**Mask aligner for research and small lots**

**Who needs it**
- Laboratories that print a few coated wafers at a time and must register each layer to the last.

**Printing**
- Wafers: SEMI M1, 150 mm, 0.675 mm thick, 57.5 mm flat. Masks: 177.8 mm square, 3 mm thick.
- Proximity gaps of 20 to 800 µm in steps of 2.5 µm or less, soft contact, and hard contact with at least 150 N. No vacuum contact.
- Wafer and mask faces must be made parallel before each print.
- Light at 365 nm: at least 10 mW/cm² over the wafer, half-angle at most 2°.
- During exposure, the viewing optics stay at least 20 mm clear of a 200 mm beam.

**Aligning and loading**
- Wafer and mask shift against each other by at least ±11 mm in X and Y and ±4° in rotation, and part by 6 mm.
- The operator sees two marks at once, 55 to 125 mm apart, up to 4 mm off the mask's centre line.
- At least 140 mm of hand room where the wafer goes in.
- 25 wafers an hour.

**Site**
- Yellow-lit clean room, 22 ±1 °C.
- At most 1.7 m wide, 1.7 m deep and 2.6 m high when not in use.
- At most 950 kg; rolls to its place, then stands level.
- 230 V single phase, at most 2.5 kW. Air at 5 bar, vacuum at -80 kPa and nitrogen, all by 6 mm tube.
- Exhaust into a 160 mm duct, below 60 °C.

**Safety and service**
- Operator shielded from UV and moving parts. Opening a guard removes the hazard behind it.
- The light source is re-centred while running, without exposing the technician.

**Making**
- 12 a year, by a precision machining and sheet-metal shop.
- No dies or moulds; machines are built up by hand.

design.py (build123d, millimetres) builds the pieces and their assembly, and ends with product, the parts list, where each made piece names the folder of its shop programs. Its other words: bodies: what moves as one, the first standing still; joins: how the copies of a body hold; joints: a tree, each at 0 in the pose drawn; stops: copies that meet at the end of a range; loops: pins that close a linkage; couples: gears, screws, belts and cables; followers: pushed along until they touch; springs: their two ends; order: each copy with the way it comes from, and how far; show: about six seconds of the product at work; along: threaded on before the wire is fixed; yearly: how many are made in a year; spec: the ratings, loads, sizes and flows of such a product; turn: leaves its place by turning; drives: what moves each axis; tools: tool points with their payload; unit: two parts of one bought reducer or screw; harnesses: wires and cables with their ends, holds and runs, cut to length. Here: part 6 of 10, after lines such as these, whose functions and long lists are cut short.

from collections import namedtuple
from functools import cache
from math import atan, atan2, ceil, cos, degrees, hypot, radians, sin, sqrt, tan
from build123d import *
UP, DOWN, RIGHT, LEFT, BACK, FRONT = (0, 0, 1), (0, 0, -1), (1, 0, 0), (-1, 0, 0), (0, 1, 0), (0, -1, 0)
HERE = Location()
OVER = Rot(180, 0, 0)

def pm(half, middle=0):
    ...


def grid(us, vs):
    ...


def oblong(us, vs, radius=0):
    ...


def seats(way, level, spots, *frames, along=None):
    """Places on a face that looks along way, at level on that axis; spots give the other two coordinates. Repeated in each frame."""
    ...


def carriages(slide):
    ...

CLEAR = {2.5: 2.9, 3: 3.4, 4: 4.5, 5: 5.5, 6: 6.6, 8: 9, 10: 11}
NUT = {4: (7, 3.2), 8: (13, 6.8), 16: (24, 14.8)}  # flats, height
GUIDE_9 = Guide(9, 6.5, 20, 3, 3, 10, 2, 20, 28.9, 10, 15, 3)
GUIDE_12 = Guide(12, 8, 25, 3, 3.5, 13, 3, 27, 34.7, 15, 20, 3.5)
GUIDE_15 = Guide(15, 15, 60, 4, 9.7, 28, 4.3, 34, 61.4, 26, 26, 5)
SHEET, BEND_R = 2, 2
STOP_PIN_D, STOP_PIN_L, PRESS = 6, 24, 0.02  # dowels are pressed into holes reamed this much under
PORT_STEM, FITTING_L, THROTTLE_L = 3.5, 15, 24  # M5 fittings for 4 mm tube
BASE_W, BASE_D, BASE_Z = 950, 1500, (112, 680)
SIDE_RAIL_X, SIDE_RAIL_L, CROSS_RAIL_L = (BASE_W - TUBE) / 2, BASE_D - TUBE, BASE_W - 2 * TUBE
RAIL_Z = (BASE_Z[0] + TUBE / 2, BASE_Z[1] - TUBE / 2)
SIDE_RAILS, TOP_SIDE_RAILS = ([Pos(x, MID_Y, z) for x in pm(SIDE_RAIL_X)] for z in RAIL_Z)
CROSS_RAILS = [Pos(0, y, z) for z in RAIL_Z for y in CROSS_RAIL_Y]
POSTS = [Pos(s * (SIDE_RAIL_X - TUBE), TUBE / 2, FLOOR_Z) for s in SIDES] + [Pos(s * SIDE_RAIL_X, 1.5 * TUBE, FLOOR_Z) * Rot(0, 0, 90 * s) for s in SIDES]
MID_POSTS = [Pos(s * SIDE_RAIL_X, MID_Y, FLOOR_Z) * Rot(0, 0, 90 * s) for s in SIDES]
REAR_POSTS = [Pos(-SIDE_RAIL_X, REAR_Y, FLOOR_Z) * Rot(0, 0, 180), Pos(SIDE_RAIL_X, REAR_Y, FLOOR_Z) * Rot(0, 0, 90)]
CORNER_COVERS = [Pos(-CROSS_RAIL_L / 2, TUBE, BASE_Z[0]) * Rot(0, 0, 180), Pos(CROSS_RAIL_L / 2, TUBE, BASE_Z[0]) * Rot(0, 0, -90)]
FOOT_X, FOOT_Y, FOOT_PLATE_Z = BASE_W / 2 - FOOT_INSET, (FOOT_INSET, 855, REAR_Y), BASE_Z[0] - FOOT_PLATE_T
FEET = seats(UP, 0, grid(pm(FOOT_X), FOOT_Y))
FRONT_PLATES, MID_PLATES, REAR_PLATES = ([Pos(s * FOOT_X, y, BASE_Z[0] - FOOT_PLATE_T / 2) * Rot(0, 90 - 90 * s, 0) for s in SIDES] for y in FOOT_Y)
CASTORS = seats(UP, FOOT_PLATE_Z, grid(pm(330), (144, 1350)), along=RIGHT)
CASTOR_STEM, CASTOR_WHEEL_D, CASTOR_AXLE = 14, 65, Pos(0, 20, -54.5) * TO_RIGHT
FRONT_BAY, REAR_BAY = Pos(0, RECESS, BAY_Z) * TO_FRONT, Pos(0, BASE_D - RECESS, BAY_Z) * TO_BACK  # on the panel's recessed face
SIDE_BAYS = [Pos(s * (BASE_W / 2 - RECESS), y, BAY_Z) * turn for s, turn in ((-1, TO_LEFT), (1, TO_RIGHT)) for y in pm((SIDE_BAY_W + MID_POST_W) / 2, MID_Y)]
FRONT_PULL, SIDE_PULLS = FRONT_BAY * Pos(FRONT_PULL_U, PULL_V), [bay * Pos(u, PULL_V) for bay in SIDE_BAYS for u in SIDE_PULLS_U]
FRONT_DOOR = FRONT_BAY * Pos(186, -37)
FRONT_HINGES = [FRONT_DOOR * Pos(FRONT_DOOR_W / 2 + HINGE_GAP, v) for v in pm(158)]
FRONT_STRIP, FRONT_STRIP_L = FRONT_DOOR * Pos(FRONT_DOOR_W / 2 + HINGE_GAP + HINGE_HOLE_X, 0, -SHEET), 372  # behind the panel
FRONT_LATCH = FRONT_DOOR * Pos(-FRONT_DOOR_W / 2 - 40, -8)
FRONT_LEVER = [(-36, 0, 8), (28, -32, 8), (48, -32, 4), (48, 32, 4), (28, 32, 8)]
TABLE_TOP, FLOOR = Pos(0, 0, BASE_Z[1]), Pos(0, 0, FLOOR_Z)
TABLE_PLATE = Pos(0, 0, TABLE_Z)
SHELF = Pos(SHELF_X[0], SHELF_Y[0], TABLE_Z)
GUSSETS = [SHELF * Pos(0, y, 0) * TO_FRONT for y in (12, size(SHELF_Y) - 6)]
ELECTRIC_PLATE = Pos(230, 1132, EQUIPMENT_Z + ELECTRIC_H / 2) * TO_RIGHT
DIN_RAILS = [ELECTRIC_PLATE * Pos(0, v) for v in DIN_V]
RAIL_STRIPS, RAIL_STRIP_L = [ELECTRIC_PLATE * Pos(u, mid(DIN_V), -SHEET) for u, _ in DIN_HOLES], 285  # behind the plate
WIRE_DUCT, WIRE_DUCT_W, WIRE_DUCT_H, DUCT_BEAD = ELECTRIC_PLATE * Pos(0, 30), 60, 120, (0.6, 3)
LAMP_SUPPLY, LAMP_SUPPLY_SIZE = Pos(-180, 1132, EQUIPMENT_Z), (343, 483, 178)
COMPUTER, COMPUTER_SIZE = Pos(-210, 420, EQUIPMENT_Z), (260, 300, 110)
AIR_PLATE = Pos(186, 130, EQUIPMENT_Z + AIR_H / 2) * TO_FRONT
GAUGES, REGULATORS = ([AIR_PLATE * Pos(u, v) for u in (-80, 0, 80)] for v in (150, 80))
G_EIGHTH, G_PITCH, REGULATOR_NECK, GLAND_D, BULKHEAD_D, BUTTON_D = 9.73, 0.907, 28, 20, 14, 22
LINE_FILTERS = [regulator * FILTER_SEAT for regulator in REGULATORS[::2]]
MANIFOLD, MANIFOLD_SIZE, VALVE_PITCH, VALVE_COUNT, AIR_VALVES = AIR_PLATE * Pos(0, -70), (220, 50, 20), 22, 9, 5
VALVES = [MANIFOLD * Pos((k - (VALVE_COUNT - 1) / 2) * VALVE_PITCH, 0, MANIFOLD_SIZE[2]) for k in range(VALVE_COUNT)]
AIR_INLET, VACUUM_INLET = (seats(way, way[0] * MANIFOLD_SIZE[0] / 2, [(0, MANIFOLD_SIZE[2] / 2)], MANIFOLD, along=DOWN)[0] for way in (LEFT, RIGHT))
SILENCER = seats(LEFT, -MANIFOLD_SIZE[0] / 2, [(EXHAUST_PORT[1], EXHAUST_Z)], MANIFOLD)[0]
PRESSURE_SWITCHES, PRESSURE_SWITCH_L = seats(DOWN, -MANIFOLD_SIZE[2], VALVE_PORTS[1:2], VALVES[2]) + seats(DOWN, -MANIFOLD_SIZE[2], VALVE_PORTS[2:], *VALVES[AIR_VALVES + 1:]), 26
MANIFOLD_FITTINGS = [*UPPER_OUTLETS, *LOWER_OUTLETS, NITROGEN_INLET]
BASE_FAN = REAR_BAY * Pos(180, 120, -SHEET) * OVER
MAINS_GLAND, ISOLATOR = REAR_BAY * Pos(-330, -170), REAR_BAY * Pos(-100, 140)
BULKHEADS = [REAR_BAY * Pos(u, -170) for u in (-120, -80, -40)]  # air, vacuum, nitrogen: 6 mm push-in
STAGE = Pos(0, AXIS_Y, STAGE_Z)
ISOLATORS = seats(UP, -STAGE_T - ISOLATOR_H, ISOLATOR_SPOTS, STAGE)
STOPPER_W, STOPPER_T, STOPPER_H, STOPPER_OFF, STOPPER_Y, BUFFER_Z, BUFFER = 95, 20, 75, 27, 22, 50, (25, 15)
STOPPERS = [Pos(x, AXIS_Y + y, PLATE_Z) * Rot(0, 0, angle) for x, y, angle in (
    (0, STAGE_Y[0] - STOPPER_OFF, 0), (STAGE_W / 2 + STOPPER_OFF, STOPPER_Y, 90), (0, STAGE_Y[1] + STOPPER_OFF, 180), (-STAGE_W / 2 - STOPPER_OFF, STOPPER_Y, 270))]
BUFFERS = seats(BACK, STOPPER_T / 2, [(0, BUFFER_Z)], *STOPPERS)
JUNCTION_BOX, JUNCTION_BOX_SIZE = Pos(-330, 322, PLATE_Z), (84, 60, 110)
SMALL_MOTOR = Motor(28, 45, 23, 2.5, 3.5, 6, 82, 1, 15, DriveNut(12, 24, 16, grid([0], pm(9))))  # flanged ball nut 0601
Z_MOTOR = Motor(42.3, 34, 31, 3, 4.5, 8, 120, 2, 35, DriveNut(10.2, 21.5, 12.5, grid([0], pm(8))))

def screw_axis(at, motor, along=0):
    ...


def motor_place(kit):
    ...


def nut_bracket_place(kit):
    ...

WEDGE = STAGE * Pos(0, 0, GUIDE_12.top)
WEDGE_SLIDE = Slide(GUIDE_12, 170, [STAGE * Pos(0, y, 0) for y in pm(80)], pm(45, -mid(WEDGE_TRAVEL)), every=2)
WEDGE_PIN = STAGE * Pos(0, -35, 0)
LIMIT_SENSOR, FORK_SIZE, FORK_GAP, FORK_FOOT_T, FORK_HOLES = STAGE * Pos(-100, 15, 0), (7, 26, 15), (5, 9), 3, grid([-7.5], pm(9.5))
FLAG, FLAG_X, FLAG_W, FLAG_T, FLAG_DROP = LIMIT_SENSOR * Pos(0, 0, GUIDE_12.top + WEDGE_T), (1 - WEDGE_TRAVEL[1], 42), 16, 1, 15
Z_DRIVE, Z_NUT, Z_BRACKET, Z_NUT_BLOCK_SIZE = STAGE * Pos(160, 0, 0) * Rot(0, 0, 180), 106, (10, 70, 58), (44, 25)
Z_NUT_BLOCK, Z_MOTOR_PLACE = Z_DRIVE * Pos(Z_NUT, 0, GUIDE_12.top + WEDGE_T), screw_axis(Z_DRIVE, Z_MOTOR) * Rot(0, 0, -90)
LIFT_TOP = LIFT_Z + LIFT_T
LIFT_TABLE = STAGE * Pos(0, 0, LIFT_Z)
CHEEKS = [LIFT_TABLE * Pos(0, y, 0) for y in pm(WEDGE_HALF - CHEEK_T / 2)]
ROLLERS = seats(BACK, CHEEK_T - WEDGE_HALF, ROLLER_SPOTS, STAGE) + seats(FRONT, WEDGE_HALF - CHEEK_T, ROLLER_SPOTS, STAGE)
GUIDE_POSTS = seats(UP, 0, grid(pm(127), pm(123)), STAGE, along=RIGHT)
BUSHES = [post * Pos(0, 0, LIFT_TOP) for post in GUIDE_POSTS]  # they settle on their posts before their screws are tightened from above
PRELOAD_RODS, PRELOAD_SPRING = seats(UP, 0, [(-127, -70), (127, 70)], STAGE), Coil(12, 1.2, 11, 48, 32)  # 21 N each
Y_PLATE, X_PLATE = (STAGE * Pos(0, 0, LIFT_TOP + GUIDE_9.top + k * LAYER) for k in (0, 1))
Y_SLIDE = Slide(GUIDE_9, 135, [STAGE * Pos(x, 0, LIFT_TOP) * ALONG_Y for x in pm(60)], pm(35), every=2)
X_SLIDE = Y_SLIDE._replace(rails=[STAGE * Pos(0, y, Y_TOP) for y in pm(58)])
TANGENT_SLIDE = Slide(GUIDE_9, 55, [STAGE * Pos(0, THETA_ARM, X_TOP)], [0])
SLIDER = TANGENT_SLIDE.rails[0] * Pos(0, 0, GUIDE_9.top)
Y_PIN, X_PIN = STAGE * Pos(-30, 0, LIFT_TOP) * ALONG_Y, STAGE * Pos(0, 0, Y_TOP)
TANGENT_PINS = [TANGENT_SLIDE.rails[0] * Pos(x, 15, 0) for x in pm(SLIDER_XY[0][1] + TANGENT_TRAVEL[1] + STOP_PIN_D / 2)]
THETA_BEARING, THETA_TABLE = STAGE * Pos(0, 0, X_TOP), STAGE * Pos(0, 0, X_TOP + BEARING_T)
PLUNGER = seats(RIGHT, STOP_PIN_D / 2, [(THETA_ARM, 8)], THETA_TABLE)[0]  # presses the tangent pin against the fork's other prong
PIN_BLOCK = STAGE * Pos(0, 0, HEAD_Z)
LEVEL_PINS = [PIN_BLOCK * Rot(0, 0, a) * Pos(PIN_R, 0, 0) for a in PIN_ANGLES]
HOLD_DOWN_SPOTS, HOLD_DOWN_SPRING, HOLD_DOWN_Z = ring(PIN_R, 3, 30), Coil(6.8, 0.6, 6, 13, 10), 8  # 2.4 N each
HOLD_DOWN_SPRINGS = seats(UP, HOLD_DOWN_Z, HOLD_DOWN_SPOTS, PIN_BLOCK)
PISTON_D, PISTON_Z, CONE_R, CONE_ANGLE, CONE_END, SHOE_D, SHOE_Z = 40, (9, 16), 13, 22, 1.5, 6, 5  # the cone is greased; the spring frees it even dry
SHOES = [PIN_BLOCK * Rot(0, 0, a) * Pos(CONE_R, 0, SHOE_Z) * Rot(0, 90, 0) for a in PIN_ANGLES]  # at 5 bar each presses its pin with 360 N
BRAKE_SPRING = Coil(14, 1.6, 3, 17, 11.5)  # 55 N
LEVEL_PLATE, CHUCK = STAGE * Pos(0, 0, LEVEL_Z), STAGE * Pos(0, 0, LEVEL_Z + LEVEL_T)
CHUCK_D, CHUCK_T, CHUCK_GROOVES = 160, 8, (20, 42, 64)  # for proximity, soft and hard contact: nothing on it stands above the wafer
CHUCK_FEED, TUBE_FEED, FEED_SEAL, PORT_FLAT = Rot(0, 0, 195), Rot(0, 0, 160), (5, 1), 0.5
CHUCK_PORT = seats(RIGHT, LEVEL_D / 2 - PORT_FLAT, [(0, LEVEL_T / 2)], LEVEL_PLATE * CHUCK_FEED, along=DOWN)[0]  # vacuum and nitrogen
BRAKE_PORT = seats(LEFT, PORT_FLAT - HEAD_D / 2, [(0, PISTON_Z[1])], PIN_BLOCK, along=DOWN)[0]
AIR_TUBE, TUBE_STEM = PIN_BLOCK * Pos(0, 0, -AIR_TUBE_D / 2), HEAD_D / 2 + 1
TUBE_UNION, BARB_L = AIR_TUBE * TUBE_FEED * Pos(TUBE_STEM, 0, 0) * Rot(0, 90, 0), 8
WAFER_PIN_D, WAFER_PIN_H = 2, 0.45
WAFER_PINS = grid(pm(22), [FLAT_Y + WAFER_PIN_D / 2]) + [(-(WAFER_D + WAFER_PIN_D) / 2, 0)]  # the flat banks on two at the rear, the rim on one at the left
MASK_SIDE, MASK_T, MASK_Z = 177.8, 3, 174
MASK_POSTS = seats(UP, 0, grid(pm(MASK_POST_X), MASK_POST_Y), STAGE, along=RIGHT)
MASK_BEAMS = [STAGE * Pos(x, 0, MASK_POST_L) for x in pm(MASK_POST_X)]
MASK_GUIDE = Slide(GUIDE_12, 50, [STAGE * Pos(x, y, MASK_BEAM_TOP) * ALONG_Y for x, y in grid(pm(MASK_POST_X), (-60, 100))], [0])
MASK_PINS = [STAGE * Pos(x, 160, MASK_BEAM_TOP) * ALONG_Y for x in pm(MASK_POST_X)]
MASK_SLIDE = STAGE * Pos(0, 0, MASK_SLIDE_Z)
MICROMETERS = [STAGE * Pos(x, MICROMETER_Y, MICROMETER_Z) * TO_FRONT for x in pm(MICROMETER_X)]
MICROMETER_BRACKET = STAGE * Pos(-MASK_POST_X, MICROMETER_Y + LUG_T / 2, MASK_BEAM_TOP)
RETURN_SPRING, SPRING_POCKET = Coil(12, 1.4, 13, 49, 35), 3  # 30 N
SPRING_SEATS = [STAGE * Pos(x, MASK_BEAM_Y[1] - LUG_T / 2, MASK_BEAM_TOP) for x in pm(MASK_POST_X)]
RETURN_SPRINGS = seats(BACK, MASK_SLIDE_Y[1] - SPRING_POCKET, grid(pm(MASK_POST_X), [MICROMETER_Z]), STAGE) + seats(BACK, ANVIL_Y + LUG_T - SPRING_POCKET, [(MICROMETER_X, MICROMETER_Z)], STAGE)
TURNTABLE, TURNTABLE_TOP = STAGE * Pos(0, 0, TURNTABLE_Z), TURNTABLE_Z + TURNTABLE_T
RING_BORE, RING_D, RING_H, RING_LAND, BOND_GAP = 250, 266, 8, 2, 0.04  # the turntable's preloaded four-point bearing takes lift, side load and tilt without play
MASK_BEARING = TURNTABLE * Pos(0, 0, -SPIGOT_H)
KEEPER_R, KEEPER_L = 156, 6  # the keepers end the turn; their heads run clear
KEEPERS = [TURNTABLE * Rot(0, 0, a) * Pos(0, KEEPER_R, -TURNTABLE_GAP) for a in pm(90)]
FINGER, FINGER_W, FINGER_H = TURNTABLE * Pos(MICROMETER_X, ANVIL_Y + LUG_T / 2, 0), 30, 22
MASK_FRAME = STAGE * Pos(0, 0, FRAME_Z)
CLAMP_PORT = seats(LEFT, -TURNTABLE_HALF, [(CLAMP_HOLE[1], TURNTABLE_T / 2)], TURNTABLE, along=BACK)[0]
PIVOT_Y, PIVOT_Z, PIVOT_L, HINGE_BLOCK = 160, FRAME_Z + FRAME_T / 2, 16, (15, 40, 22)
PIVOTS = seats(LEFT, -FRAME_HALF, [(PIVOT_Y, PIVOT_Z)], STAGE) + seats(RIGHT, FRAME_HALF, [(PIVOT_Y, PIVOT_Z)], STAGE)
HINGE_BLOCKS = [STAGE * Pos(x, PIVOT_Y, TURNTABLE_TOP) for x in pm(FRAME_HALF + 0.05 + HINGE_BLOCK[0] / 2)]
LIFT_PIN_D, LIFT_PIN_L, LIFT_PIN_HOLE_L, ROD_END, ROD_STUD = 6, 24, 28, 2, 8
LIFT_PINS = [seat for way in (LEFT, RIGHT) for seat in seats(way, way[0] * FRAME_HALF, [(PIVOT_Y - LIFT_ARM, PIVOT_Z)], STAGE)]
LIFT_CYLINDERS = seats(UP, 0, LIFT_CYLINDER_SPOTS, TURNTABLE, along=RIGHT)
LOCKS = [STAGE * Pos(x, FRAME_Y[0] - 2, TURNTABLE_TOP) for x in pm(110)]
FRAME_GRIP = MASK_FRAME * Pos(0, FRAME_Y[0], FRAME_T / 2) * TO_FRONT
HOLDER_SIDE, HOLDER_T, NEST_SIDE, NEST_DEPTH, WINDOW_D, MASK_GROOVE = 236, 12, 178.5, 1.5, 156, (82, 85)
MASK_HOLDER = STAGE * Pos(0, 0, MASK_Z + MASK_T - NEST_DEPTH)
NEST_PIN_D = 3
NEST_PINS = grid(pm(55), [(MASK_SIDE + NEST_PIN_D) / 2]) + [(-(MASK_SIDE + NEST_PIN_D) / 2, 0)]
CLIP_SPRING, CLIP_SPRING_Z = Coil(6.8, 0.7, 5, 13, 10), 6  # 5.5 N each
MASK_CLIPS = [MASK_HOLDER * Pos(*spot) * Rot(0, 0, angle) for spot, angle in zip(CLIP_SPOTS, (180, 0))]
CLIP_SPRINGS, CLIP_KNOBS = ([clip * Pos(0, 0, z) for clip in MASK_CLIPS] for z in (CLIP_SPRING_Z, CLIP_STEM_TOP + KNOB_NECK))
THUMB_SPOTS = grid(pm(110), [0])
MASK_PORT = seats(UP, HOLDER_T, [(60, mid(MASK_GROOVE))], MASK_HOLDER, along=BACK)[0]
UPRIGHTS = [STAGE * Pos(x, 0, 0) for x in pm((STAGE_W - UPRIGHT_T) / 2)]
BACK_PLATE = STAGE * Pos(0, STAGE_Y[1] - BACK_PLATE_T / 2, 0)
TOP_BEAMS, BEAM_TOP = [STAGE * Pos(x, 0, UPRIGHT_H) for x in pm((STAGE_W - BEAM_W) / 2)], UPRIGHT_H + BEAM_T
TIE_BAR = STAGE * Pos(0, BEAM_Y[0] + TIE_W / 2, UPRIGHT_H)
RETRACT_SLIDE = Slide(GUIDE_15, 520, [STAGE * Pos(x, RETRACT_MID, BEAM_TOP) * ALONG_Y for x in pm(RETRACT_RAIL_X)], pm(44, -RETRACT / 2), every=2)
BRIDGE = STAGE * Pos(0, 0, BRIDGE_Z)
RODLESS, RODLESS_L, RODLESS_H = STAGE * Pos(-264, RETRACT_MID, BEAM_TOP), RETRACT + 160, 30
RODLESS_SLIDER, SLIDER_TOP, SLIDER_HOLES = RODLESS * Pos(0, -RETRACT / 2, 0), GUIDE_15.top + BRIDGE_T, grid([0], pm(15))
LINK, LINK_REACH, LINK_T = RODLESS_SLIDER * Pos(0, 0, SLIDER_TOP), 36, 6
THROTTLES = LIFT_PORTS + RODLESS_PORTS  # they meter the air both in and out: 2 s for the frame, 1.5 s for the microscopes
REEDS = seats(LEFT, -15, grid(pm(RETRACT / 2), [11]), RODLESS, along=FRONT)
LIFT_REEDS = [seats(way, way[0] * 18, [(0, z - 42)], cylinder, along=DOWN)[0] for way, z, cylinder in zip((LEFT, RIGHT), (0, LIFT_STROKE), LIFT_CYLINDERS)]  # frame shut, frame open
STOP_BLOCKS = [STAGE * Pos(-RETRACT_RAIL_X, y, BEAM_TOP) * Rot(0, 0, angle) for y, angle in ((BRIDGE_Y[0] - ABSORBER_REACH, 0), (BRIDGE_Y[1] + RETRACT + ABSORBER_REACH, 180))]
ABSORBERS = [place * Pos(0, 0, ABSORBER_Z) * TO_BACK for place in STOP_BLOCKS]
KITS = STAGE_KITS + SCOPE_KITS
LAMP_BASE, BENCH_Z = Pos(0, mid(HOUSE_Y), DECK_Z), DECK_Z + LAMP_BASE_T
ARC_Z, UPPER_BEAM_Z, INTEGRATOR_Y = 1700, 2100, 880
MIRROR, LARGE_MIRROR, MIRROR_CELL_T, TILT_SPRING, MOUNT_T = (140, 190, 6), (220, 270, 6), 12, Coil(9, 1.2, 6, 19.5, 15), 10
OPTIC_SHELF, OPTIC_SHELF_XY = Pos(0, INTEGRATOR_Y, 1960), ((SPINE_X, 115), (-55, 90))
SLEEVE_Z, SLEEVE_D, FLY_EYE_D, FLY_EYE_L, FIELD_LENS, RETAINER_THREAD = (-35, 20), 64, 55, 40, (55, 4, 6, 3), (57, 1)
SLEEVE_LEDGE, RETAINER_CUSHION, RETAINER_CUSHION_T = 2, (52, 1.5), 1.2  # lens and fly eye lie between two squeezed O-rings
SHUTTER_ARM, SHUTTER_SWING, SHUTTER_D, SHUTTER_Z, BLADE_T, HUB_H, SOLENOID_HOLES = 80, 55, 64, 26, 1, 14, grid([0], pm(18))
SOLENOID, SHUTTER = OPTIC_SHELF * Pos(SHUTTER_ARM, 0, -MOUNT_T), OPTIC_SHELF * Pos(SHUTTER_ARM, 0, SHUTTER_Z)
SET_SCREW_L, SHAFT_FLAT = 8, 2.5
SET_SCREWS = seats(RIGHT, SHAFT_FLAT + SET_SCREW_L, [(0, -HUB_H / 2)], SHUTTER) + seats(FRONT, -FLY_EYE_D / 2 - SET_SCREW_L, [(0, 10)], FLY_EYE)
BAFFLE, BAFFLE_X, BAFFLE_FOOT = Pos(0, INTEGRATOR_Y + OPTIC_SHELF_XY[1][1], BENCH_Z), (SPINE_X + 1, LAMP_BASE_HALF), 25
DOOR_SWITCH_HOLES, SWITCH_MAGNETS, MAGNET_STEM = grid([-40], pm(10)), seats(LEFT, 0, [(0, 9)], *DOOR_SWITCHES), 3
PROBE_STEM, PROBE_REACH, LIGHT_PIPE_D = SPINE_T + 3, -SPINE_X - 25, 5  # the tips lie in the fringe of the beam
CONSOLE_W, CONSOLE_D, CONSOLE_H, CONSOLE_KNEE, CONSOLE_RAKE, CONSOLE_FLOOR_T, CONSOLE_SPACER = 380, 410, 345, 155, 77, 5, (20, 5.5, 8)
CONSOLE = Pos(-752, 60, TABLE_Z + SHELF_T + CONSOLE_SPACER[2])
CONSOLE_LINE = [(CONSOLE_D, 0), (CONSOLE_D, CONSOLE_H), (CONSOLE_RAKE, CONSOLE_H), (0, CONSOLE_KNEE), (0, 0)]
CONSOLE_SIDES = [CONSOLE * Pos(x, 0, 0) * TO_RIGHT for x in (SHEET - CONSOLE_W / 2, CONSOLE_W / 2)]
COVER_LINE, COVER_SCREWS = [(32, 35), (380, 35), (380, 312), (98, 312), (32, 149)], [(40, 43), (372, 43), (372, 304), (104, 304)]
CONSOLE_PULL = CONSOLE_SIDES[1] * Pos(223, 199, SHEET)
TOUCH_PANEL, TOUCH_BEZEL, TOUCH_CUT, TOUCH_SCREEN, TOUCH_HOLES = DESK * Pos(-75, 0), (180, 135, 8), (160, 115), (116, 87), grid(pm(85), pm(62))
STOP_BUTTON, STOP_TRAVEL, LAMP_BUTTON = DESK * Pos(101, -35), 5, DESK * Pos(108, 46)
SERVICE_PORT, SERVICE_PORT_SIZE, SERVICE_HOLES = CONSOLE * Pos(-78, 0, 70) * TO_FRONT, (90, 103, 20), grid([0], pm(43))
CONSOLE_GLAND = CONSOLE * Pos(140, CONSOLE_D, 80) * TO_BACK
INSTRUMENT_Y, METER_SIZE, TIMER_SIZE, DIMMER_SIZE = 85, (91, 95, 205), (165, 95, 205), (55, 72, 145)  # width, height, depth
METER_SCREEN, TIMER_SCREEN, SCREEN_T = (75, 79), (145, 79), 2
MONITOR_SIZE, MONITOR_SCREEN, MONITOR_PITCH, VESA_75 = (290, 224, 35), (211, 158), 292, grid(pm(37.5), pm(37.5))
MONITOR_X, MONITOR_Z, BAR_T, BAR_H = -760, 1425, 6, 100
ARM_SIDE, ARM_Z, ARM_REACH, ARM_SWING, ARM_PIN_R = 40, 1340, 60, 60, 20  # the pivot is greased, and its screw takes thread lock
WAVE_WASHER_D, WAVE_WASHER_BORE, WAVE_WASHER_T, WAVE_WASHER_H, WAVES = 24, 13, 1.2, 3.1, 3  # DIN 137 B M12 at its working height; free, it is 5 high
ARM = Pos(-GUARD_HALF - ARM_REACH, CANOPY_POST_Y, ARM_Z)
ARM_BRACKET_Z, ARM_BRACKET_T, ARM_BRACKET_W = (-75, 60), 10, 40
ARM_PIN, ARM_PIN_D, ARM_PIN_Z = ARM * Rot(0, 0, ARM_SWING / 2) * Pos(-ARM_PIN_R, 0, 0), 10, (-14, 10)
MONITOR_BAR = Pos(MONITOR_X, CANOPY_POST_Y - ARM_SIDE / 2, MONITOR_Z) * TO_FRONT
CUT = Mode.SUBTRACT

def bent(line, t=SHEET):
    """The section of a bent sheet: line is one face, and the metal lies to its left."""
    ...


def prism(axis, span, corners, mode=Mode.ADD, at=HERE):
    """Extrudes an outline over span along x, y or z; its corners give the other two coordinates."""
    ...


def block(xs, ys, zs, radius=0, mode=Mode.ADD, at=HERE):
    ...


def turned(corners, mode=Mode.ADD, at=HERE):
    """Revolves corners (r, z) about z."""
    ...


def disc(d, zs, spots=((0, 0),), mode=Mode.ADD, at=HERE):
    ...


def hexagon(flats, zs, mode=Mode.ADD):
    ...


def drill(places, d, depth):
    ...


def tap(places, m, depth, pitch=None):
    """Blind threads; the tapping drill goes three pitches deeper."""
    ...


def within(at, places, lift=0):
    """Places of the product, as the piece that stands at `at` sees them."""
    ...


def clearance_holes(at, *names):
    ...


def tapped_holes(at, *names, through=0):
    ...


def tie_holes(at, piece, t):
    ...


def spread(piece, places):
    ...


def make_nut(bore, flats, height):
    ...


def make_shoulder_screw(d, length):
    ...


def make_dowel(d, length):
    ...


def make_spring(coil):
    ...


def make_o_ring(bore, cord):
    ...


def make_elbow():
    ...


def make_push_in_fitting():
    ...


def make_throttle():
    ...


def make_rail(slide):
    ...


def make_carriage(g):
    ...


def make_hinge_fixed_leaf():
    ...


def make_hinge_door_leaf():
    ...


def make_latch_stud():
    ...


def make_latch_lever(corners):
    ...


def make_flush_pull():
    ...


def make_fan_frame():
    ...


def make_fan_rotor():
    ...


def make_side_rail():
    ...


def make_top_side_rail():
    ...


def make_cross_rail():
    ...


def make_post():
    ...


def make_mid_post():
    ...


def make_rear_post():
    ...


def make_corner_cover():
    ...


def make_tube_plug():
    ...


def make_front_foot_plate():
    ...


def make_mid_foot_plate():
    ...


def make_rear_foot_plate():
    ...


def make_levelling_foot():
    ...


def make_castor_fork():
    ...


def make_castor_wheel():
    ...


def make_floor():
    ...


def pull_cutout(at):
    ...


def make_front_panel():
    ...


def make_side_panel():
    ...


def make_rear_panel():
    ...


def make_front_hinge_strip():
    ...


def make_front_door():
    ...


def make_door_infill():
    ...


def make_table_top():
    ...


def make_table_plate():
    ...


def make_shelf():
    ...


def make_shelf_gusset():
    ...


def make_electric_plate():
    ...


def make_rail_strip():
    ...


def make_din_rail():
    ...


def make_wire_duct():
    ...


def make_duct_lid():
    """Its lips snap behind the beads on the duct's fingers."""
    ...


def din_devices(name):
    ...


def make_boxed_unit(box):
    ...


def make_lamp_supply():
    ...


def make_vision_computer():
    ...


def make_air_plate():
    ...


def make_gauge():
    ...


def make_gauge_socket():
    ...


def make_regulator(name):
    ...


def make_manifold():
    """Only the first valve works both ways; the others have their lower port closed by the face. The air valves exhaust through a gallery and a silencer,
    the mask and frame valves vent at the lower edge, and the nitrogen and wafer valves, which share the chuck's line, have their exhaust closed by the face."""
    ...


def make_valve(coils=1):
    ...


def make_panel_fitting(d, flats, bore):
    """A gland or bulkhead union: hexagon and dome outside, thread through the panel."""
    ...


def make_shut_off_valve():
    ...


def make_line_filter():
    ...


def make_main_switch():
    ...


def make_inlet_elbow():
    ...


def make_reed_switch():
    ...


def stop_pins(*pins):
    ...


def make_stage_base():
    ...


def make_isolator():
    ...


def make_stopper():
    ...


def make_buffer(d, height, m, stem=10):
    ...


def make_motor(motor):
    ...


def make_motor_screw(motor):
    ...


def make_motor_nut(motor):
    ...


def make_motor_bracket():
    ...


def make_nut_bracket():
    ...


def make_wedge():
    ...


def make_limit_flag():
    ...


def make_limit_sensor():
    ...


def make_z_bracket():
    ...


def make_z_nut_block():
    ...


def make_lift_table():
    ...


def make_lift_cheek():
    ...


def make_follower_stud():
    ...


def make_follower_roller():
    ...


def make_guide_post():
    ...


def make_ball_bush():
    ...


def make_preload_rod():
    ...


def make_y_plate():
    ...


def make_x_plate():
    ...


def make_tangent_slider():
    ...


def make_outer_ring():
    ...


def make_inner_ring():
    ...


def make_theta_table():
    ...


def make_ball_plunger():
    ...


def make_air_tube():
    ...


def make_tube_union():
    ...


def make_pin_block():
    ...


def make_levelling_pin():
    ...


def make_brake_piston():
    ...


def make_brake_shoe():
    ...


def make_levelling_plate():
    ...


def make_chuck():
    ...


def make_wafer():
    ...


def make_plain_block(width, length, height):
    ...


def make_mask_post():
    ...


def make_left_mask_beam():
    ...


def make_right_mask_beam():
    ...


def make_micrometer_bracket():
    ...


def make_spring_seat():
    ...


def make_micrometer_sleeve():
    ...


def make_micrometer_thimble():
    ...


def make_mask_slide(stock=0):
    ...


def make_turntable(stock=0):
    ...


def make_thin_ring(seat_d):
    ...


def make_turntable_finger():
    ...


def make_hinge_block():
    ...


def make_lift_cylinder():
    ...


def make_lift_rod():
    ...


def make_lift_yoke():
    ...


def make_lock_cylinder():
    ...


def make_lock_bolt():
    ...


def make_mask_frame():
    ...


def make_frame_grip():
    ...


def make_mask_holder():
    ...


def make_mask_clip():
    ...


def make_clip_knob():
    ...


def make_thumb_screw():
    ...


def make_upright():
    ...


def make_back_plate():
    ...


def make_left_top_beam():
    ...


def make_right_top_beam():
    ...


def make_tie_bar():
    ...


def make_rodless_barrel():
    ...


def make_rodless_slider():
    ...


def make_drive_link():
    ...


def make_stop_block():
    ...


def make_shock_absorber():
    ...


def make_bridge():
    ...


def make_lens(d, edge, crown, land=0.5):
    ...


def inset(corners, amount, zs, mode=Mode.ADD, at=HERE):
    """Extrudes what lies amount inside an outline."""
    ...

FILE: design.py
def make_optic_shelf():
    with BuildPart() as shelf:
        block(*OPTIC_SHELF_XY, (-MOUNT_T, 0))
        disc(SLEEVE_D, (-MOUNT_T, 0), mode=CUT)
        disc(10, (-MOUNT_T, 0), [(SHUTTER_ARM, 0)], CUT)
        clearance_holes(OPTIC_SHELF, "solenoid")
        tapped_holes(OPTIC_SHELF, "sleeve", through=MOUNT_T)
        tapped_holes(OPTIC_SHELF, "shelves", "baffle")
    return shelf.part


def make_integrator_sleeve():
    (low, high), r, bore, mouth = SLEEVE_Z, (SLEEVE_D - 0.06) / 2, FLY_EYE_D / 2 + 0.05, RETAINER_THREAD[0] / 2
    with BuildPart() as sleeve:
        turned([(25, low), (r, low), (r, 0), (44, 0), (44, 4), (r, 4), (r, high), (mouth, high), (mouth, high - 9), (mouth + 0.25, high - 9), (mouth + 0.25, high - 11),
                (bore, high - 11), (bore, low + SLEEVE_LEDGE), (25, low + SLEEVE_LEDGE)])
        drill(within(OPTIC_SHELF, SET_SCREWS), 4, SET_SCREW_L + 1)  # M4
        clearance_holes(OPTIC_SHELF, "sleeve")
    return sleeve.part


def make_lens_retainer():
    with BuildPart() as retainer:
        turned(oblong((25.5, RETAINER_THREAD[0] / 2), (0, 6)))
        block(pm(RETAINER_THREAD[0]), pm(1), (4.5, 6), mode=CUT)  # for the key
    return retainer.part


def make_fly_eye():
    with BuildPart() as lenses:
        disc(FLY_EYE_D, (0, FLY_EYE_L))
        block(pm(18), pm(18), (FLY_EYE_L - 3, FLY_EYE_L), mode=CUT)
        with Locations((0, 0, FLY_EYE_L - 3)), GridLocations(6, 6, 6, 6):
            add(make_lens(5.8, 0.5, 1.2, 0.1))
    return lenses.part


def make_shutter_solenoid():
    with BuildPart() as solenoid:
        turned([(0, -30), (24, -30, 2), (24, 0), (3.03, 0), (3.03, -25.05), (0, -25.05)])
        disc(4, (-8, 0), SOLENOID_HOLES, CUT)
    return solenoid.part


def make_solenoid_shaft():
    top = MOUNT_T + SHUTTER_Z
    with BuildPart() as shaft:
        disc(5.98, (-25, top))
        block((SHAFT_FLAT, 3), pm(3), (top - HUB_H - 2, top), mode=CUT)
    return shaft.part


def make_shutter_hub():
    with BuildPart() as hub:
        turned(oblong((3, 11), (-HUB_H, 0)))
        drill(within(SHUTTER, SET_SCREWS, 1), 4, 11)  # M4
        tapped_holes(SHUTTER, "blade")
    return hub.part


def make_set_screw(m, length):
    with BuildPart() as screw:
        turned([(0, -length), (0.3 * m, -length), (m / 2, 0.2 * m - length), (m / 2, 0), (0, 0)])
        hexagon(m / 2, (-m / 2, 0), CUT)
    return screw.part


def make_shutter_blade():
    with BuildPart() as blade:
        disc(SHUTTER_D, (0, BLADE_T), [(-SHUTTER_ARM, 0)])
        block((-SHUTTER_ARM, 12), pm(12), (0, BLADE_T), 6)
        disc(7, (0, BLADE_T), mode=CUT)
        clearance_holes(SHUTTER, "blade")
    return blade.part


def make_baffle():
    with BuildPart() as baffle:
        prism("x", BAFFLE_X, bent([(-BAFFLE_FOOT, 0), (SHEET, 0), (SHEET, UPPER_BEAM_Z - 60 - BENCH_Z)]))
        clearance_holes(BAFFLE, "baffle")
        tapped_holes(BAFFLE, "door switch", through=SHEET)
        tie_holes(BAFFLE, "Baffle", SHEET)
    return baffle.part


def make_photodiode():
    with BuildPart() as probe:
        turned([(0, -PROBE_STEM), (6, -PROBE_STEM), (6, 0), (8, 0), (8, 40, 1), (LIGHT_PIPE_D / 2, 40), (LIGHT_PIPE_D / 2, PROBE_REACH), (0, PROBE_REACH)])
        split(bisect_by=Plane((0, 0, PROBE_REACH - 2), z_dir=(1, 0, 1)), keep=Keep.BOTTOM)  # this facet turns the light down the pipe
    return probe.part


def make_door_switch():
    with BuildPart() as switch:
        block((-75, -12), pm(15), (0, 17), 2)
        drill(seats(UP, 17, DOOR_SWITCH_HOLES), CLEAR[4], 17)
    return switch.part


# ---------------------------------------------------------------- console and monitors
def make_console_shell():
    with BuildPart() as shell:
        prism("x", pm(CONSOLE_W / 2), bent(CONSOLE_LINE))
        block(pm(TOUCH_CUT[0] / 2), pm(TOUCH_CUT[1] / 2), (-SHEET, 0), 2, CUT, CONSOLE.inverse() * TOUCH_PANEL)
        block(pm(26), pm(33), (-SHEET, 0), 2, CUT, CONSOLE.inverse() * SERVICE_PORT)
        drill(within(CONSOLE, [STOP_BUTTON, LAMP_BUTTON]), BUTTON_D + 0.3, SHEET)
        drill(within(CONSOLE, [CONSOLE_GLAND]), GLAND_D + 0.3, SHEET)
        clearance_holes(CONSOLE, "touch panel", "service port")
        tie_holes(CONSOLE, "Console shell", SHEET)
    return shell.part


def console_side():
    prism("z", (-SHEET, 0), bent(CONSOLE_LINE)[len(CONSOLE_LINE):])


def make_left_console_side():
    with BuildPart() as side:
        console_side()
    return side.part


def make_right_console_side():
    with BuildPart() as side:
        console_side()
        inset(COVER_LINE, 16, (-SHEET, 0), CUT)
        tapped_holes(CONSOLE_SIDES[1], "console cover", through=SHEET)
    return side.part


def make_console_floor():
    with BuildPart() as floor:
        block(pm(CONSOLE_W / 2 - SHEET), (SHEET, CONSOLE_D - SHEET), (0, CONSOLE_FLOOR_T))
        tapped_holes(CONSOLE, "console", through=CONSOLE_FLOOR_T)
        tie_holes(CONSOLE, "Console floor", CONSOLE_FLOOR_T)
    return floor.part


def make_console_cover():
    with BuildPart() as cover:
        prism("z", (0, SHEET), [(*corner, 3) for corner in COVER_LINE])
        pull_cutout(CONSOLE_SIDES[1].inverse() * CONSOLE_PULL)
        clearance_holes(CONSOLE_SIDES[1], "console cover")
    return cover.part


def screen(view, mode=Mode.ADD, at=HERE):
    room = 1 if mode == CUT else 0
    block(pm(view[0] / 2 + room), pm(view[1] / 2 + room), (-SCREEN_T - 1, room - 1), mode=mode, at=at)


def make_screen(view):
    with BuildPart() as glass:
        screen(view)
    return glass.part


def make_display_case(box, view, holes=()):
    width, height, depth = box
    with BuildPart() as case:
        block(pm(width / 2), pm(height / 2), (-depth, 0), 4)
        screen(view, CUT)
        if holes:
            drill(seats(DOWN, -depth, holes), 4, 8)
    return case.part


def make_touch_panel():
    width, height, t = TOUCH_BEZEL
    with BuildPart() as case:
        block(pm(width / 2), pm(height / 2), (0, t), 3)
        block(pm(TOUCH_CUT[0] / 2 - 0.5), pm(TOUCH_CUT[1] / 2 - 0.5), (-40, 0), 3)
        screen(TOUCH_SCREEN, CUT, Pos(0, 0, t))
        disc(3, (0, 6), TOUCH_HOLES, CUT)
    return case.part


def make_service_port():
    width, height, t = SERVICE_PORT_SIZE
    with BuildPart() as port:
        block(pm(width / 2), pm(height / 2), (0, t), 4)
        chamfer(port.edges().group_by(Axis.Z)[-1], 2)
        block(pm(25), pm(32), (-25, 0), 2)
        disc(3, (0, 6), SERVICE_HOLES, CUT)
    return port.part


def make_dimmer():
    width, height, depth = DIMMER_SIZE
    with BuildPart() as case:
        block(pm(width / 2), pm(height / 2), (-depth, -4), 3)
    return case.part


def make_dimmer_front():
    width, height, _ = DIMMER_SIZE
    with BuildPart() as front:
        block(pm(width / 2), pm(height / 2), (-4, 0), 3)
        disc(18, (0, 14), grid([0], pm(16)))
    return front.part


def make_button_body():
    with BuildPart() as body:
        turned([(0, -47), (10.5, -47), (10.5, -14), (BUTTON_D / 2, -14), (BUTTON_D / 2, 0), (14.75, 0), (14.75, 11, 2), (10.03, 11), (10.03, 1), (0, 1)])
    return body.part


def make_stop_head():
    with BuildPart() as head:
        turned([(0, 1 + STOP_TRAVEL), (10, 1 + STOP_TRAVEL), (10, 20), (20, 20), (20, 39, 8), (0, 39)])
    return head.part


def make_button_cap():
    with BuildPart() as cap:
        turned([(0, 1 + STOP_TRAVEL), (10, 1 + STOP_TRAVEL), (10, 17, 2), (0, 17)])
    return cap.part


def make_stop_guard():
    with BuildPart() as guard:
        turned([(11.15, 0), (37.5, 0), (37.5, 18), (34, 18), (31, SHEET), (11.15, SHEET)])
    return guard.part


def make_legend_plate():
    with BuildPart() as plate:
        block(pm(17.5), (-18, 37), (0, SHEET), 2)
        disc(BUTTON_D + 0.3, (0, SHEET), mode=CUT)
    return plate.part


def make_arm_bracket():
    (low, high), face, nose = ARM_BRACKET_Z, ARM_REACH - ARM_BRACKET_T, -ARM_PIN_R - ARM_PIN_D
    with BuildPart() as bracket:
        prism("y", pm(ARM_BRACKET_W / 2), [(ARM_REACH, low), (ARM_REACH, high), (face, high), (face, 0, 6), (nose, 0), (nose, -18), (face, low + 20, 6), (face, low)])
        tap([HERE], 10, 19)
        drill(within(ARM, [ARM_PIN]), ARM_PIN_D - PRESS, 3 - ARM_PIN_Z[0])
        clearance_holes(ARM, "arm bracket")
    return bracket.part


def make_monitor_arm():
    half, end, play = ARM_SIDE / 2, MONITOR_X - 45 - ARM.position.X, degrees(0.5 / ARM_PIN_R)
    with BuildPart() as arm:
        prism("z", (0, ARM_SIDE), [(end, -half), (half, -half, 12), (half, half, 12), (end, half)])
        disc(12, (0, ARM_SIDE), mode=CUT)
        disc(WAVE_WASHER_D + 1, (ARM_SIDE - WAVE_WASHER_H, ARM_SIDE), mode=CUT)
        with BuildSketch():  # the stop pin's track
            with BuildLine(mode=Mode.PRIVATE):
                track = CenterArc((0, 0), ARM_PIN_R, 180 - ARM_SWING / 2 + play, ARM_SWING - 2 * play)
            SlotArc(track, ARM_PIN_D + 1)
        extrude(amount=ARM_PIN_Z[1] + 1, mode=CUT)
        tapped_holes(ARM, "monitor bar")
    return arm.part


def make_wave_washer():
    rise, angles = (WAVE_WASHER_H - WAVE_WASHER_T) / 2, [radians(a) for a in range(0, 360, 10)]
    with BuildPart() as washer:
        with BuildLine(mode=Mode.PRIVATE):
            rims = [Spline([(d / 2 * cos(a), d / 2 * sin(a), rise + rise * cos(WAVES * a)) for a in angles], periodic=True).edge() for d in (WAVE_WASHER_BORE, WAVE_WASHER_D)]
        extrude(Face.make_surface_from_curves(*rims), amount=WAVE_WASHER_T, dir=UP)
    return washer.part


def make_monitor_bar():
    x, y, low = (MONITOR_PITCH + BAR_H) / 2, BAR_H / 2, ARM_Z - MONITOR_Z
    with BuildPart() as bar:
        prism("z", (0, BAR_T), [(-x, -y, 5), (-45, -y, 8), (-45, low, 5), (45, low, 5), (45, -y, 8), (x, -y, 5), (x, y, 5), (-x, y, 5)])
        clearance_holes(MONITOR_BAR, "monitor bar", "monitors")  # VESA 75
    return bar.part


if __name__ == "__main__":
    assembly = Compound(children=[
        *spread(make_side_rail(), SIDE_RAILS),  # Side rail
        *spread(make_top_side_rail(), TOP_SIDE_RAILS),  # Top side rail
        *spread(make_cross_rail(), CROSS_RAILS),  # Cross rail
        *spread(make_post(), POSTS),  # Post
        *spread(make_mid_post(), MID_POSTS),  # Mid post
        *spread(make_rear_post(), REAR_POSTS),  # Rear post
        *spread(make_corner_cover(), CORNER_COVERS),  # Corner cover
        *spread(make_tube_plug(), seats(BACK, BASE_D, grid(pm(SIDE_RAIL_X), RAIL_Z))),  # Tube plug
        *spread(make_front_foot_plate(), FRONT_PLATES),  # Front foot plate
        *spread(make_mid_foot_plate(), MID_PLATES),  # Mid foot plate
        *spread(make_rear_foot_plate(), REAR_PLATES),  # Rear foot plate
        *spread(make_levelling_foot(), FEET),  # Levelling foot
        *spread(make_nut(16, *NUT[16]), [foot * Pos(0, 0, FOOT_PLATE_Z) * OVER for foot in FEET]),  # Nut M16
        *spread(make_castor_fork(), CASTORS),  # Castor fork
        *spread(make_castor_wheel(), [castor * CASTOR_AXLE for castor in CASTORS]),  # Castor wheel
        FLOOR * make_floor(),  # Floor-1
        TABLE_TOP * make_table_top(),  # Table top-1
        TABLE_PLATE * make_table_plate(),  # Table plate-1
        SHELF * make_shelf(),  # Shelf-1
        *spread(make_shelf_gusset(), GUSSETS),  # Shelf gusset
        FRONT_BAY * make_front_panel(),  # Front panel-1
        FRONT_STRIP * make_front_hinge_strip(),  # Front hinge strip-1
        *spread(make_side_panel(), SIDE_BAYS),  # Side panel
        REAR_BAY * make_rear_panel(),  # Rear panel-1
        *spread(make_flush_pull(), [*SIDE_PULLS, FRONT_PULL]),  # Flush pull
        FRONT_DOOR * make_front_door(),  # Front door-1
        FRONT_DOOR * make_door_infill(),  # Door infill-1
        *spread(make_hinge_fixed_leaf(), FRONT_HINGES),  # Black hinge fixed leaf
        *spread(make_hinge_door_leaf(), FRONT_HINGES),  # Black hinge door leaf
        FRONT_LATCH * make_latch_stud(),  # Front latch stud-1
        FRONT_LATCH * make_latch_lever(FRONT_LEVER),  # Front latch lever-1
        ELECTRIC_PLATE * make_electric_plate(),  # Electric plate-1
        *spread(make_rail_strip(), RAIL_STRIPS),  # Rail strip
        *spread(make_din_rail(), DIN_RAILS),  # DIN rail
        WIRE_DUCT * make_wire_duct(),  # Wire duct-1
        WIRE_DUCT * Pos(0, 0, WIRE_DUCT_H) * make_duct_lid(),  # Duct lid-1
        *din_devices("End stop"),  # End stop
        *din_devices("Main breaker"),  # Main breaker
        *din_devices("Control breaker"),  # Control breaker
        *din_devices("Contactor"),  # Contactor
        *din_devices("Power supply"),  # Power supply
        *din_devices("Safety relay"),  # Safety relay
        *din_devices("Mains row"),  # Mains row
        *din_devices("Fuse row"),  # Fuse row
        *din_devices("Terminal row"),  # Terminal row
        *din_devices("Controller"),  # Controller
        *din_devices("IO module"),  # IO module
        *din_devices("Motor driver"),  # Motor driver
        LAMP_SUPPLY * make_lamp_supply(),  # Lamp supply-1
        COMPUTER * make_vision_computer(),  # Vision computer-1
        AIR_PLATE * make_air_plate(),  # Air plate-1
        *spread(make_gauge(), GAUGES[:2]),  # Pressure gauge
        GAUGES[2] * make_gauge(),  # Vacuum gauge-1
        *spread(make_gauge_socket(), [gauge * Pos(0, 0, -SHEET) for gauge in GAUGES]),  # Gauge socket
        REGULATORS[0] * make_regulator("Air regulator"),  # Air regulator-1
        REGULATORS[1] * make_regulator("Levelling regulator"),  # Levelling regulator-1
        REGULATORS[2] * make_regulator("Nitrogen regulator"),  # Nitrogen regulator-1
        *spread(make_nut(REGULATOR_NECK, 34, 6), REGULATORS),  # Regulator nut
        MANIFOLD * make_manifold(),  # Manifold-1
        *spread(make_inlet_elbow(), [AIR_INLET, VACUUM_INLET]),  # Inlet elbow
        *spread(make_push_in_fitting(), MANIFOLD_FITTINGS),  # Push-in fitting
        VALVES[0] * make_valve(coils=2),  # Retract valve-1
        VALVES[1] * make_valve(coils=2),  # Lift valve-1
        *spread(make_valve(), VALVES[2:]),  # Solenoid valve
        SILENCER * make_buffer(8, 12, 5, PORT_STEM),  # Silencer-1
        *spread(make_buffer(12, PRESSURE_SWITCH_L, 5, PORT_STEM), PRESSURE_SWITCHES),  # Pressure switch
        *spread(make_line_filter(), LINE_FILTERS),  # Line filter
        BASE_FAN * make_fan_frame(),  # Fan frame-1
        BASE_FAN * make_fan_rotor(),  # Fan rotor-1
        MAINS_GLAND * make_panel_fitting(GLAND_D, 24, 11),  # Cable gland-1
        MAINS_GLAND * Pos(0, 0, -SHEET) * OVER * make_nut(GLAND_D, 26, 5),  # Gland nut-1
        BULKHEADS[0] * make_shut_off_valve(),  # Shut-off valve-1
        *spread(make_panel_fitting(BULKHEAD_D, 17, 6), BULKHEADS[1:]),  # Bulkhead union
        *spread(make_nut(BULKHEAD_D, 17, 4), [union * Pos(0, 0, -SHEET) * OVER for union in BULKHEADS]),  # Bulkhead nut
        ISOLATOR * make_main_switch(),  # Main switch-1
        ISOLATOR * Pos(0, 0, -SHEET) * OVER * make_nut(BUTTON_D, 27, 6),  # Panel nut-1
        *spread(make_isolator(), ISOLATORS),  # Isolator
        STAGE * make_stage_base(),  # Stage base-1
        *spread(make_stopper(), STOPPERS),  # Stopper
        *spread(make_buffer(*BUFFER, 6), BUFFERS),  # Buffer
        JUNCTION_BOX * make_boxed_unit(JUNCTION_BOX_SIZE),  # Sensor box-1
        *stop_pins(WEDGE_PIN, Y_PIN, X_PIN, *TANGENT_PINS, *MASK_PINS),  # Stop pin
        *spread(make_rail(WEDGE_SLIDE), WEDGE_SLIDE.rails),  # Wedge rail
        *spread(make_carriage(GUIDE_12), carriages(WEDGE_SLIDE)),  # Wedge carriage
        WEDGE * make_wedge(),  # Wedge-1
        FLAG * make_limit_flag(),  # Limit flag-1
        LIMIT_SENSOR * make_limit_sensor(),  # Limit sensor-1
        Z_DRIVE * make_z_bracket(),  # Z bracket-1
        Z_NUT_BLOCK * make_z_nut_block(),  # Z nut block-1
        Z_MOTOR_PLACE * make_motor(Z_MOTOR),  # Z motor-1
        screw_axis(Z_DRIVE, Z_MOTOR) * make_motor_screw(Z_MOTOR),  # Z screw-1
        screw_axis(Z_DRIVE, Z_MOTOR, Z_NUT) * make_motor_nut(Z_MOTOR),  # Z nut-1
        *spread(make_guide_post(), GUIDE_POSTS),  # Guide post
        *spread(make_ball_bush(), BUSHES),  # Ball bush
        LIFT_TABLE * make_lift_table(),  # Lift table-1
        *spread(make_lift_cheek(), CHEEKS),  # Lift cheek
        *spread(make_follower_stud(), ROLLERS),  # Follower stud
        *spread(make_follower_roller(), ROLLERS),  # Follower roller
        *spread(make_preload_rod(), PRELOAD_RODS),  # Preload rod
        *spread(make_spring(PRELOAD_SPRING), [rod * Pos(0, 0, LIFT_TOP) for rod in PRELOAD_RODS]),  # Preload spring
        *spread(make_rail(Y_SLIDE), Y_SLIDE.rails + X_SLIDE.rails),  # Stage rail
        *spread(make_carriage(GUIDE_9), carriages(Y_SLIDE) + carriages(X_SLIDE)),  # Stage carriage
        Y_PLATE * make_y_plate(),  # Y plate-1
        X_PLATE * make_x_plate(),  # X plate-1
        TANGENT_SLIDE.rails[0] * make_rail(TANGENT_SLIDE),  # Tangent rail-1
        TANGENT_SLIDE.rails[0] * make_carriage(GUIDE_9),  # Tangent carriage-1
        SLIDER * make_tangent_slider(),  # Tangent slider-1
        SLIDER * make_dowel(STOP_PIN_D, 16),  # Tangent pin-1
        *spread(make_motor(SMALL_MOTOR), map(motor_place, KITS)),  # Axis motor
        *spread(make_motor_screw(SMALL_MOTOR), [screw_axis(kit.at, SMALL_MOTOR) for kit in KITS]),  # Ball screw
        *spread(make_motor_nut(SMALL_MOTOR), [screw_axis(kit.at, SMALL_MOTOR, kit.nut) for kit in KITS]),  # Ball nut
        *spread(make_motor_bracket(), [kit.at for kit in KITS]),  # Motor bracket
        *spread(make_nut_bracket(), map(nut_bracket_place, KITS)),  # Nut bracket
        THETA_BEARING * make_outer_ring(),  # Theta outer ring-1
        THETA_BEARING * make_inner_ring(),  # Theta inner ring-1
        THETA_TABLE * make_theta_table(),  # Theta table-1
        PLUNGER * make_ball_plunger(),  # Ball plunger-1
        AIR_TUBE * make_air_tube(),  # Air tube-1
        TUBE_UNION * make_tube_union(),  # Tube union-1
        PIN_BLOCK * make_pin_block(),  # Pin block-1
        *spread(make_levelling_pin(), LEVEL_PINS),  # Levelling pin
        *spread(make_brake_shoe(), SHOES),  # Brake shoe
        PIN_BLOCK * make_brake_piston(),  # Brake piston-1

        PIN_BLOCK * Pos(0, 0, PISTON_Z[0] + 2.85) * make_o_ring(36, 2),  # Piston seal-1
        PIN_BLOCK * Pos(0, 0, CONE_END - BRAKE_SPRING.length) * make_spring(BRAKE_SPRING),  # Brake spring-1
        *spread(make_spring(HOLD_DOWN_SPRING), HOLD_DOWN_SPRINGS),  # Hold down spring
        LEVEL_PLATE * make_levelling_plate(),  # Levelling plate-1
        *spread(make_elbow(), [BRAKE_PORT, CHUCK_PORT, MASK_PORT, CLAMP_PORT]),  # Elbow
        CHUCK * CHUCK_FEED * Pos(CHUCK_GROOVES[1], 0, -0.4 * FEED_SEAL[1]) * make_o_ring(*FEED_SEAL),  # Feed seal-1
        CHUCK * make_chuck(),  # Chuck-1
        *spread(make_dowel(WAFER_PIN_D, CHUCK_T), seats(UP, WAFER_PIN_H, WAFER_PINS, CHUCK)),  # Wafer pin
        CHUCK * Pos(0, 0, CHUCK_T) * make_wafer(),  # Wafer-1
        *spread(make_mask_post(), MASK_POSTS),  # Mask post
        MASK_BEAMS[0] * make_left_mask_beam(),  # Left mask beam-1
        MASK_BEAMS[1] * make_right_mask_beam(),  # Right mask beam-1
        *spread(make_rail(MASK_GUIDE), MASK_GUIDE.rails),  # Mask rail
        *spread(make_carriage(GUIDE_12), carriages(MASK_GUIDE)),  # Mask carriage
        MASK_SLIDE * make_mask_slide(),  # Mask slide-1
        MICROMETER_BRACKET * make_micrometer_bracket(),  # Micrometer bracket-1
        *spread(make_micrometer_sleeve(), MICROMETERS),  # Micrometer sleeve
        *spread(make_micrometer_thimble(), MICROMETERS),  # Micrometer thimble
        *spread(make_spring_seat(), SPRING_SEATS),  # Spring seat
        *spread(make_spring(RETURN_SPRING), RETURN_SPRINGS),  # Return spring
        MASK_BEARING * make_thin_ring(RING_D),  # Mask outer ring-1
        MASK_BEARING * make_thin_ring(RING_BORE),  # Mask inner ring-1
        TURNTABLE * make_turntable(),  # Turntable-1
        FINGER * make_turntable_finger(),  # Turntable finger-1
        *spread(make_shoulder_screw(8, KEEPER_L), [keeper * Pos(0, 0, KEEPER_L) for keeper in KEEPERS]),  # Keeper screw
        *spread(make_hinge_block(), HINGE_BLOCKS),  # Hinge block
        *spread(make_shoulder_screw(8, PIVOT_L), [pivot * Pos(0, 0, PIVOT_L) for pivot in PIVOTS]),  # Pivot screw
        *spread(make_lift_cylinder(), LIFT_CYLINDERS),  # Lift cylinder
        *spread(make_lift_rod(), LIFT_CYLINDERS),  # Lift rod
        *spread(make_lift_yoke(), [cylinder * Pos(0, 0, ROD_END) for cylinder in LIFT_CYLINDERS]),  # Lift yoke
        *spread(make_dowel(LIFT_PIN_D, LIFT_PIN_L), [pin * Pos(0, 0, -LIFT_PIN_L - 2) for pin in LIFT_PINS]),  # Lift pin
        *spread(make_reed_switch(), LIFT_REEDS),  # Lift switch
        *spread(make_lock_cylinder(), LOCKS),  # Lock cylinder
        *spread(make_lock_bolt(), LOCKS),  # Lock bolt
        MASK_FRAME * make_mask_frame(),  # Mask frame-1
        FRAME_GRIP * make_frame_grip(),  # Frame grip-1
        MASK_HOLDER * make_mask_holder(),  # Mask holder-1
        *spread(make_dowel(NEST_PIN_D, 8), seats(UP, -0.5, NEST_PINS, MASK_HOLDER)),  # Mask pin
        STAGE * Pos(0, 0, MASK_Z) * make_plain_block(MASK_SIDE, MASK_SIDE, MASK_T),
        *spread(make_mask_clip(), MASK_CLIPS),  # Mask clip
        *spread(make_spring(CLIP_SPRING), CLIP_SPRINGS),  # Clip spring
        *spread(make_clip_knob(), CLIP_KNOBS),  # Clip knob
        *spread(make_thumb_screw(), seats(UP, HOLDER_T, THUMB_SPOTS, MASK_HOLDER)),  # Thumb screw
        *spread(make_upright(), UPRIGHTS),  # Upright
        BACK_PLATE * make_back_plate(),  # Back plate-1
        TOP_BEAMS[0] * make_left_top_beam(),  # Left top beam-1
        TOP_BEAMS[1] * make_right_top_beam(),  # Right top beam-1
        TIE_BAR * make_tie_bar(),  # Tie bar-1
        *spread(make_rail(RETRACT_SLIDE), RETRACT_SLIDE.rails),  # Retract rail
        *spread(make_carriage(GUIDE_15), carriages(RETRACT_SLIDE)),  # Retract carriage
        RODLESS * make_rodless_barrel(),  # Rodless barrel-1
        RODLESS_SLIDER * make_rodless_slider(),  # Rodless slider-1
        *spread(make_reed_switch(), REEDS),  # Rodless switch
        *spread(make_throttle(), THROTTLES),  # Throttle
        LINK * make_drive_link(),  # Drive link-1
        *spread(make_stop_block(), STOP_BLOCKS),  # Stop block
        *spread(make_shock_absorber(), ABSORBERS),  # Shock absorber
        BRIDGE * make_bridge(),  # Bridge-1
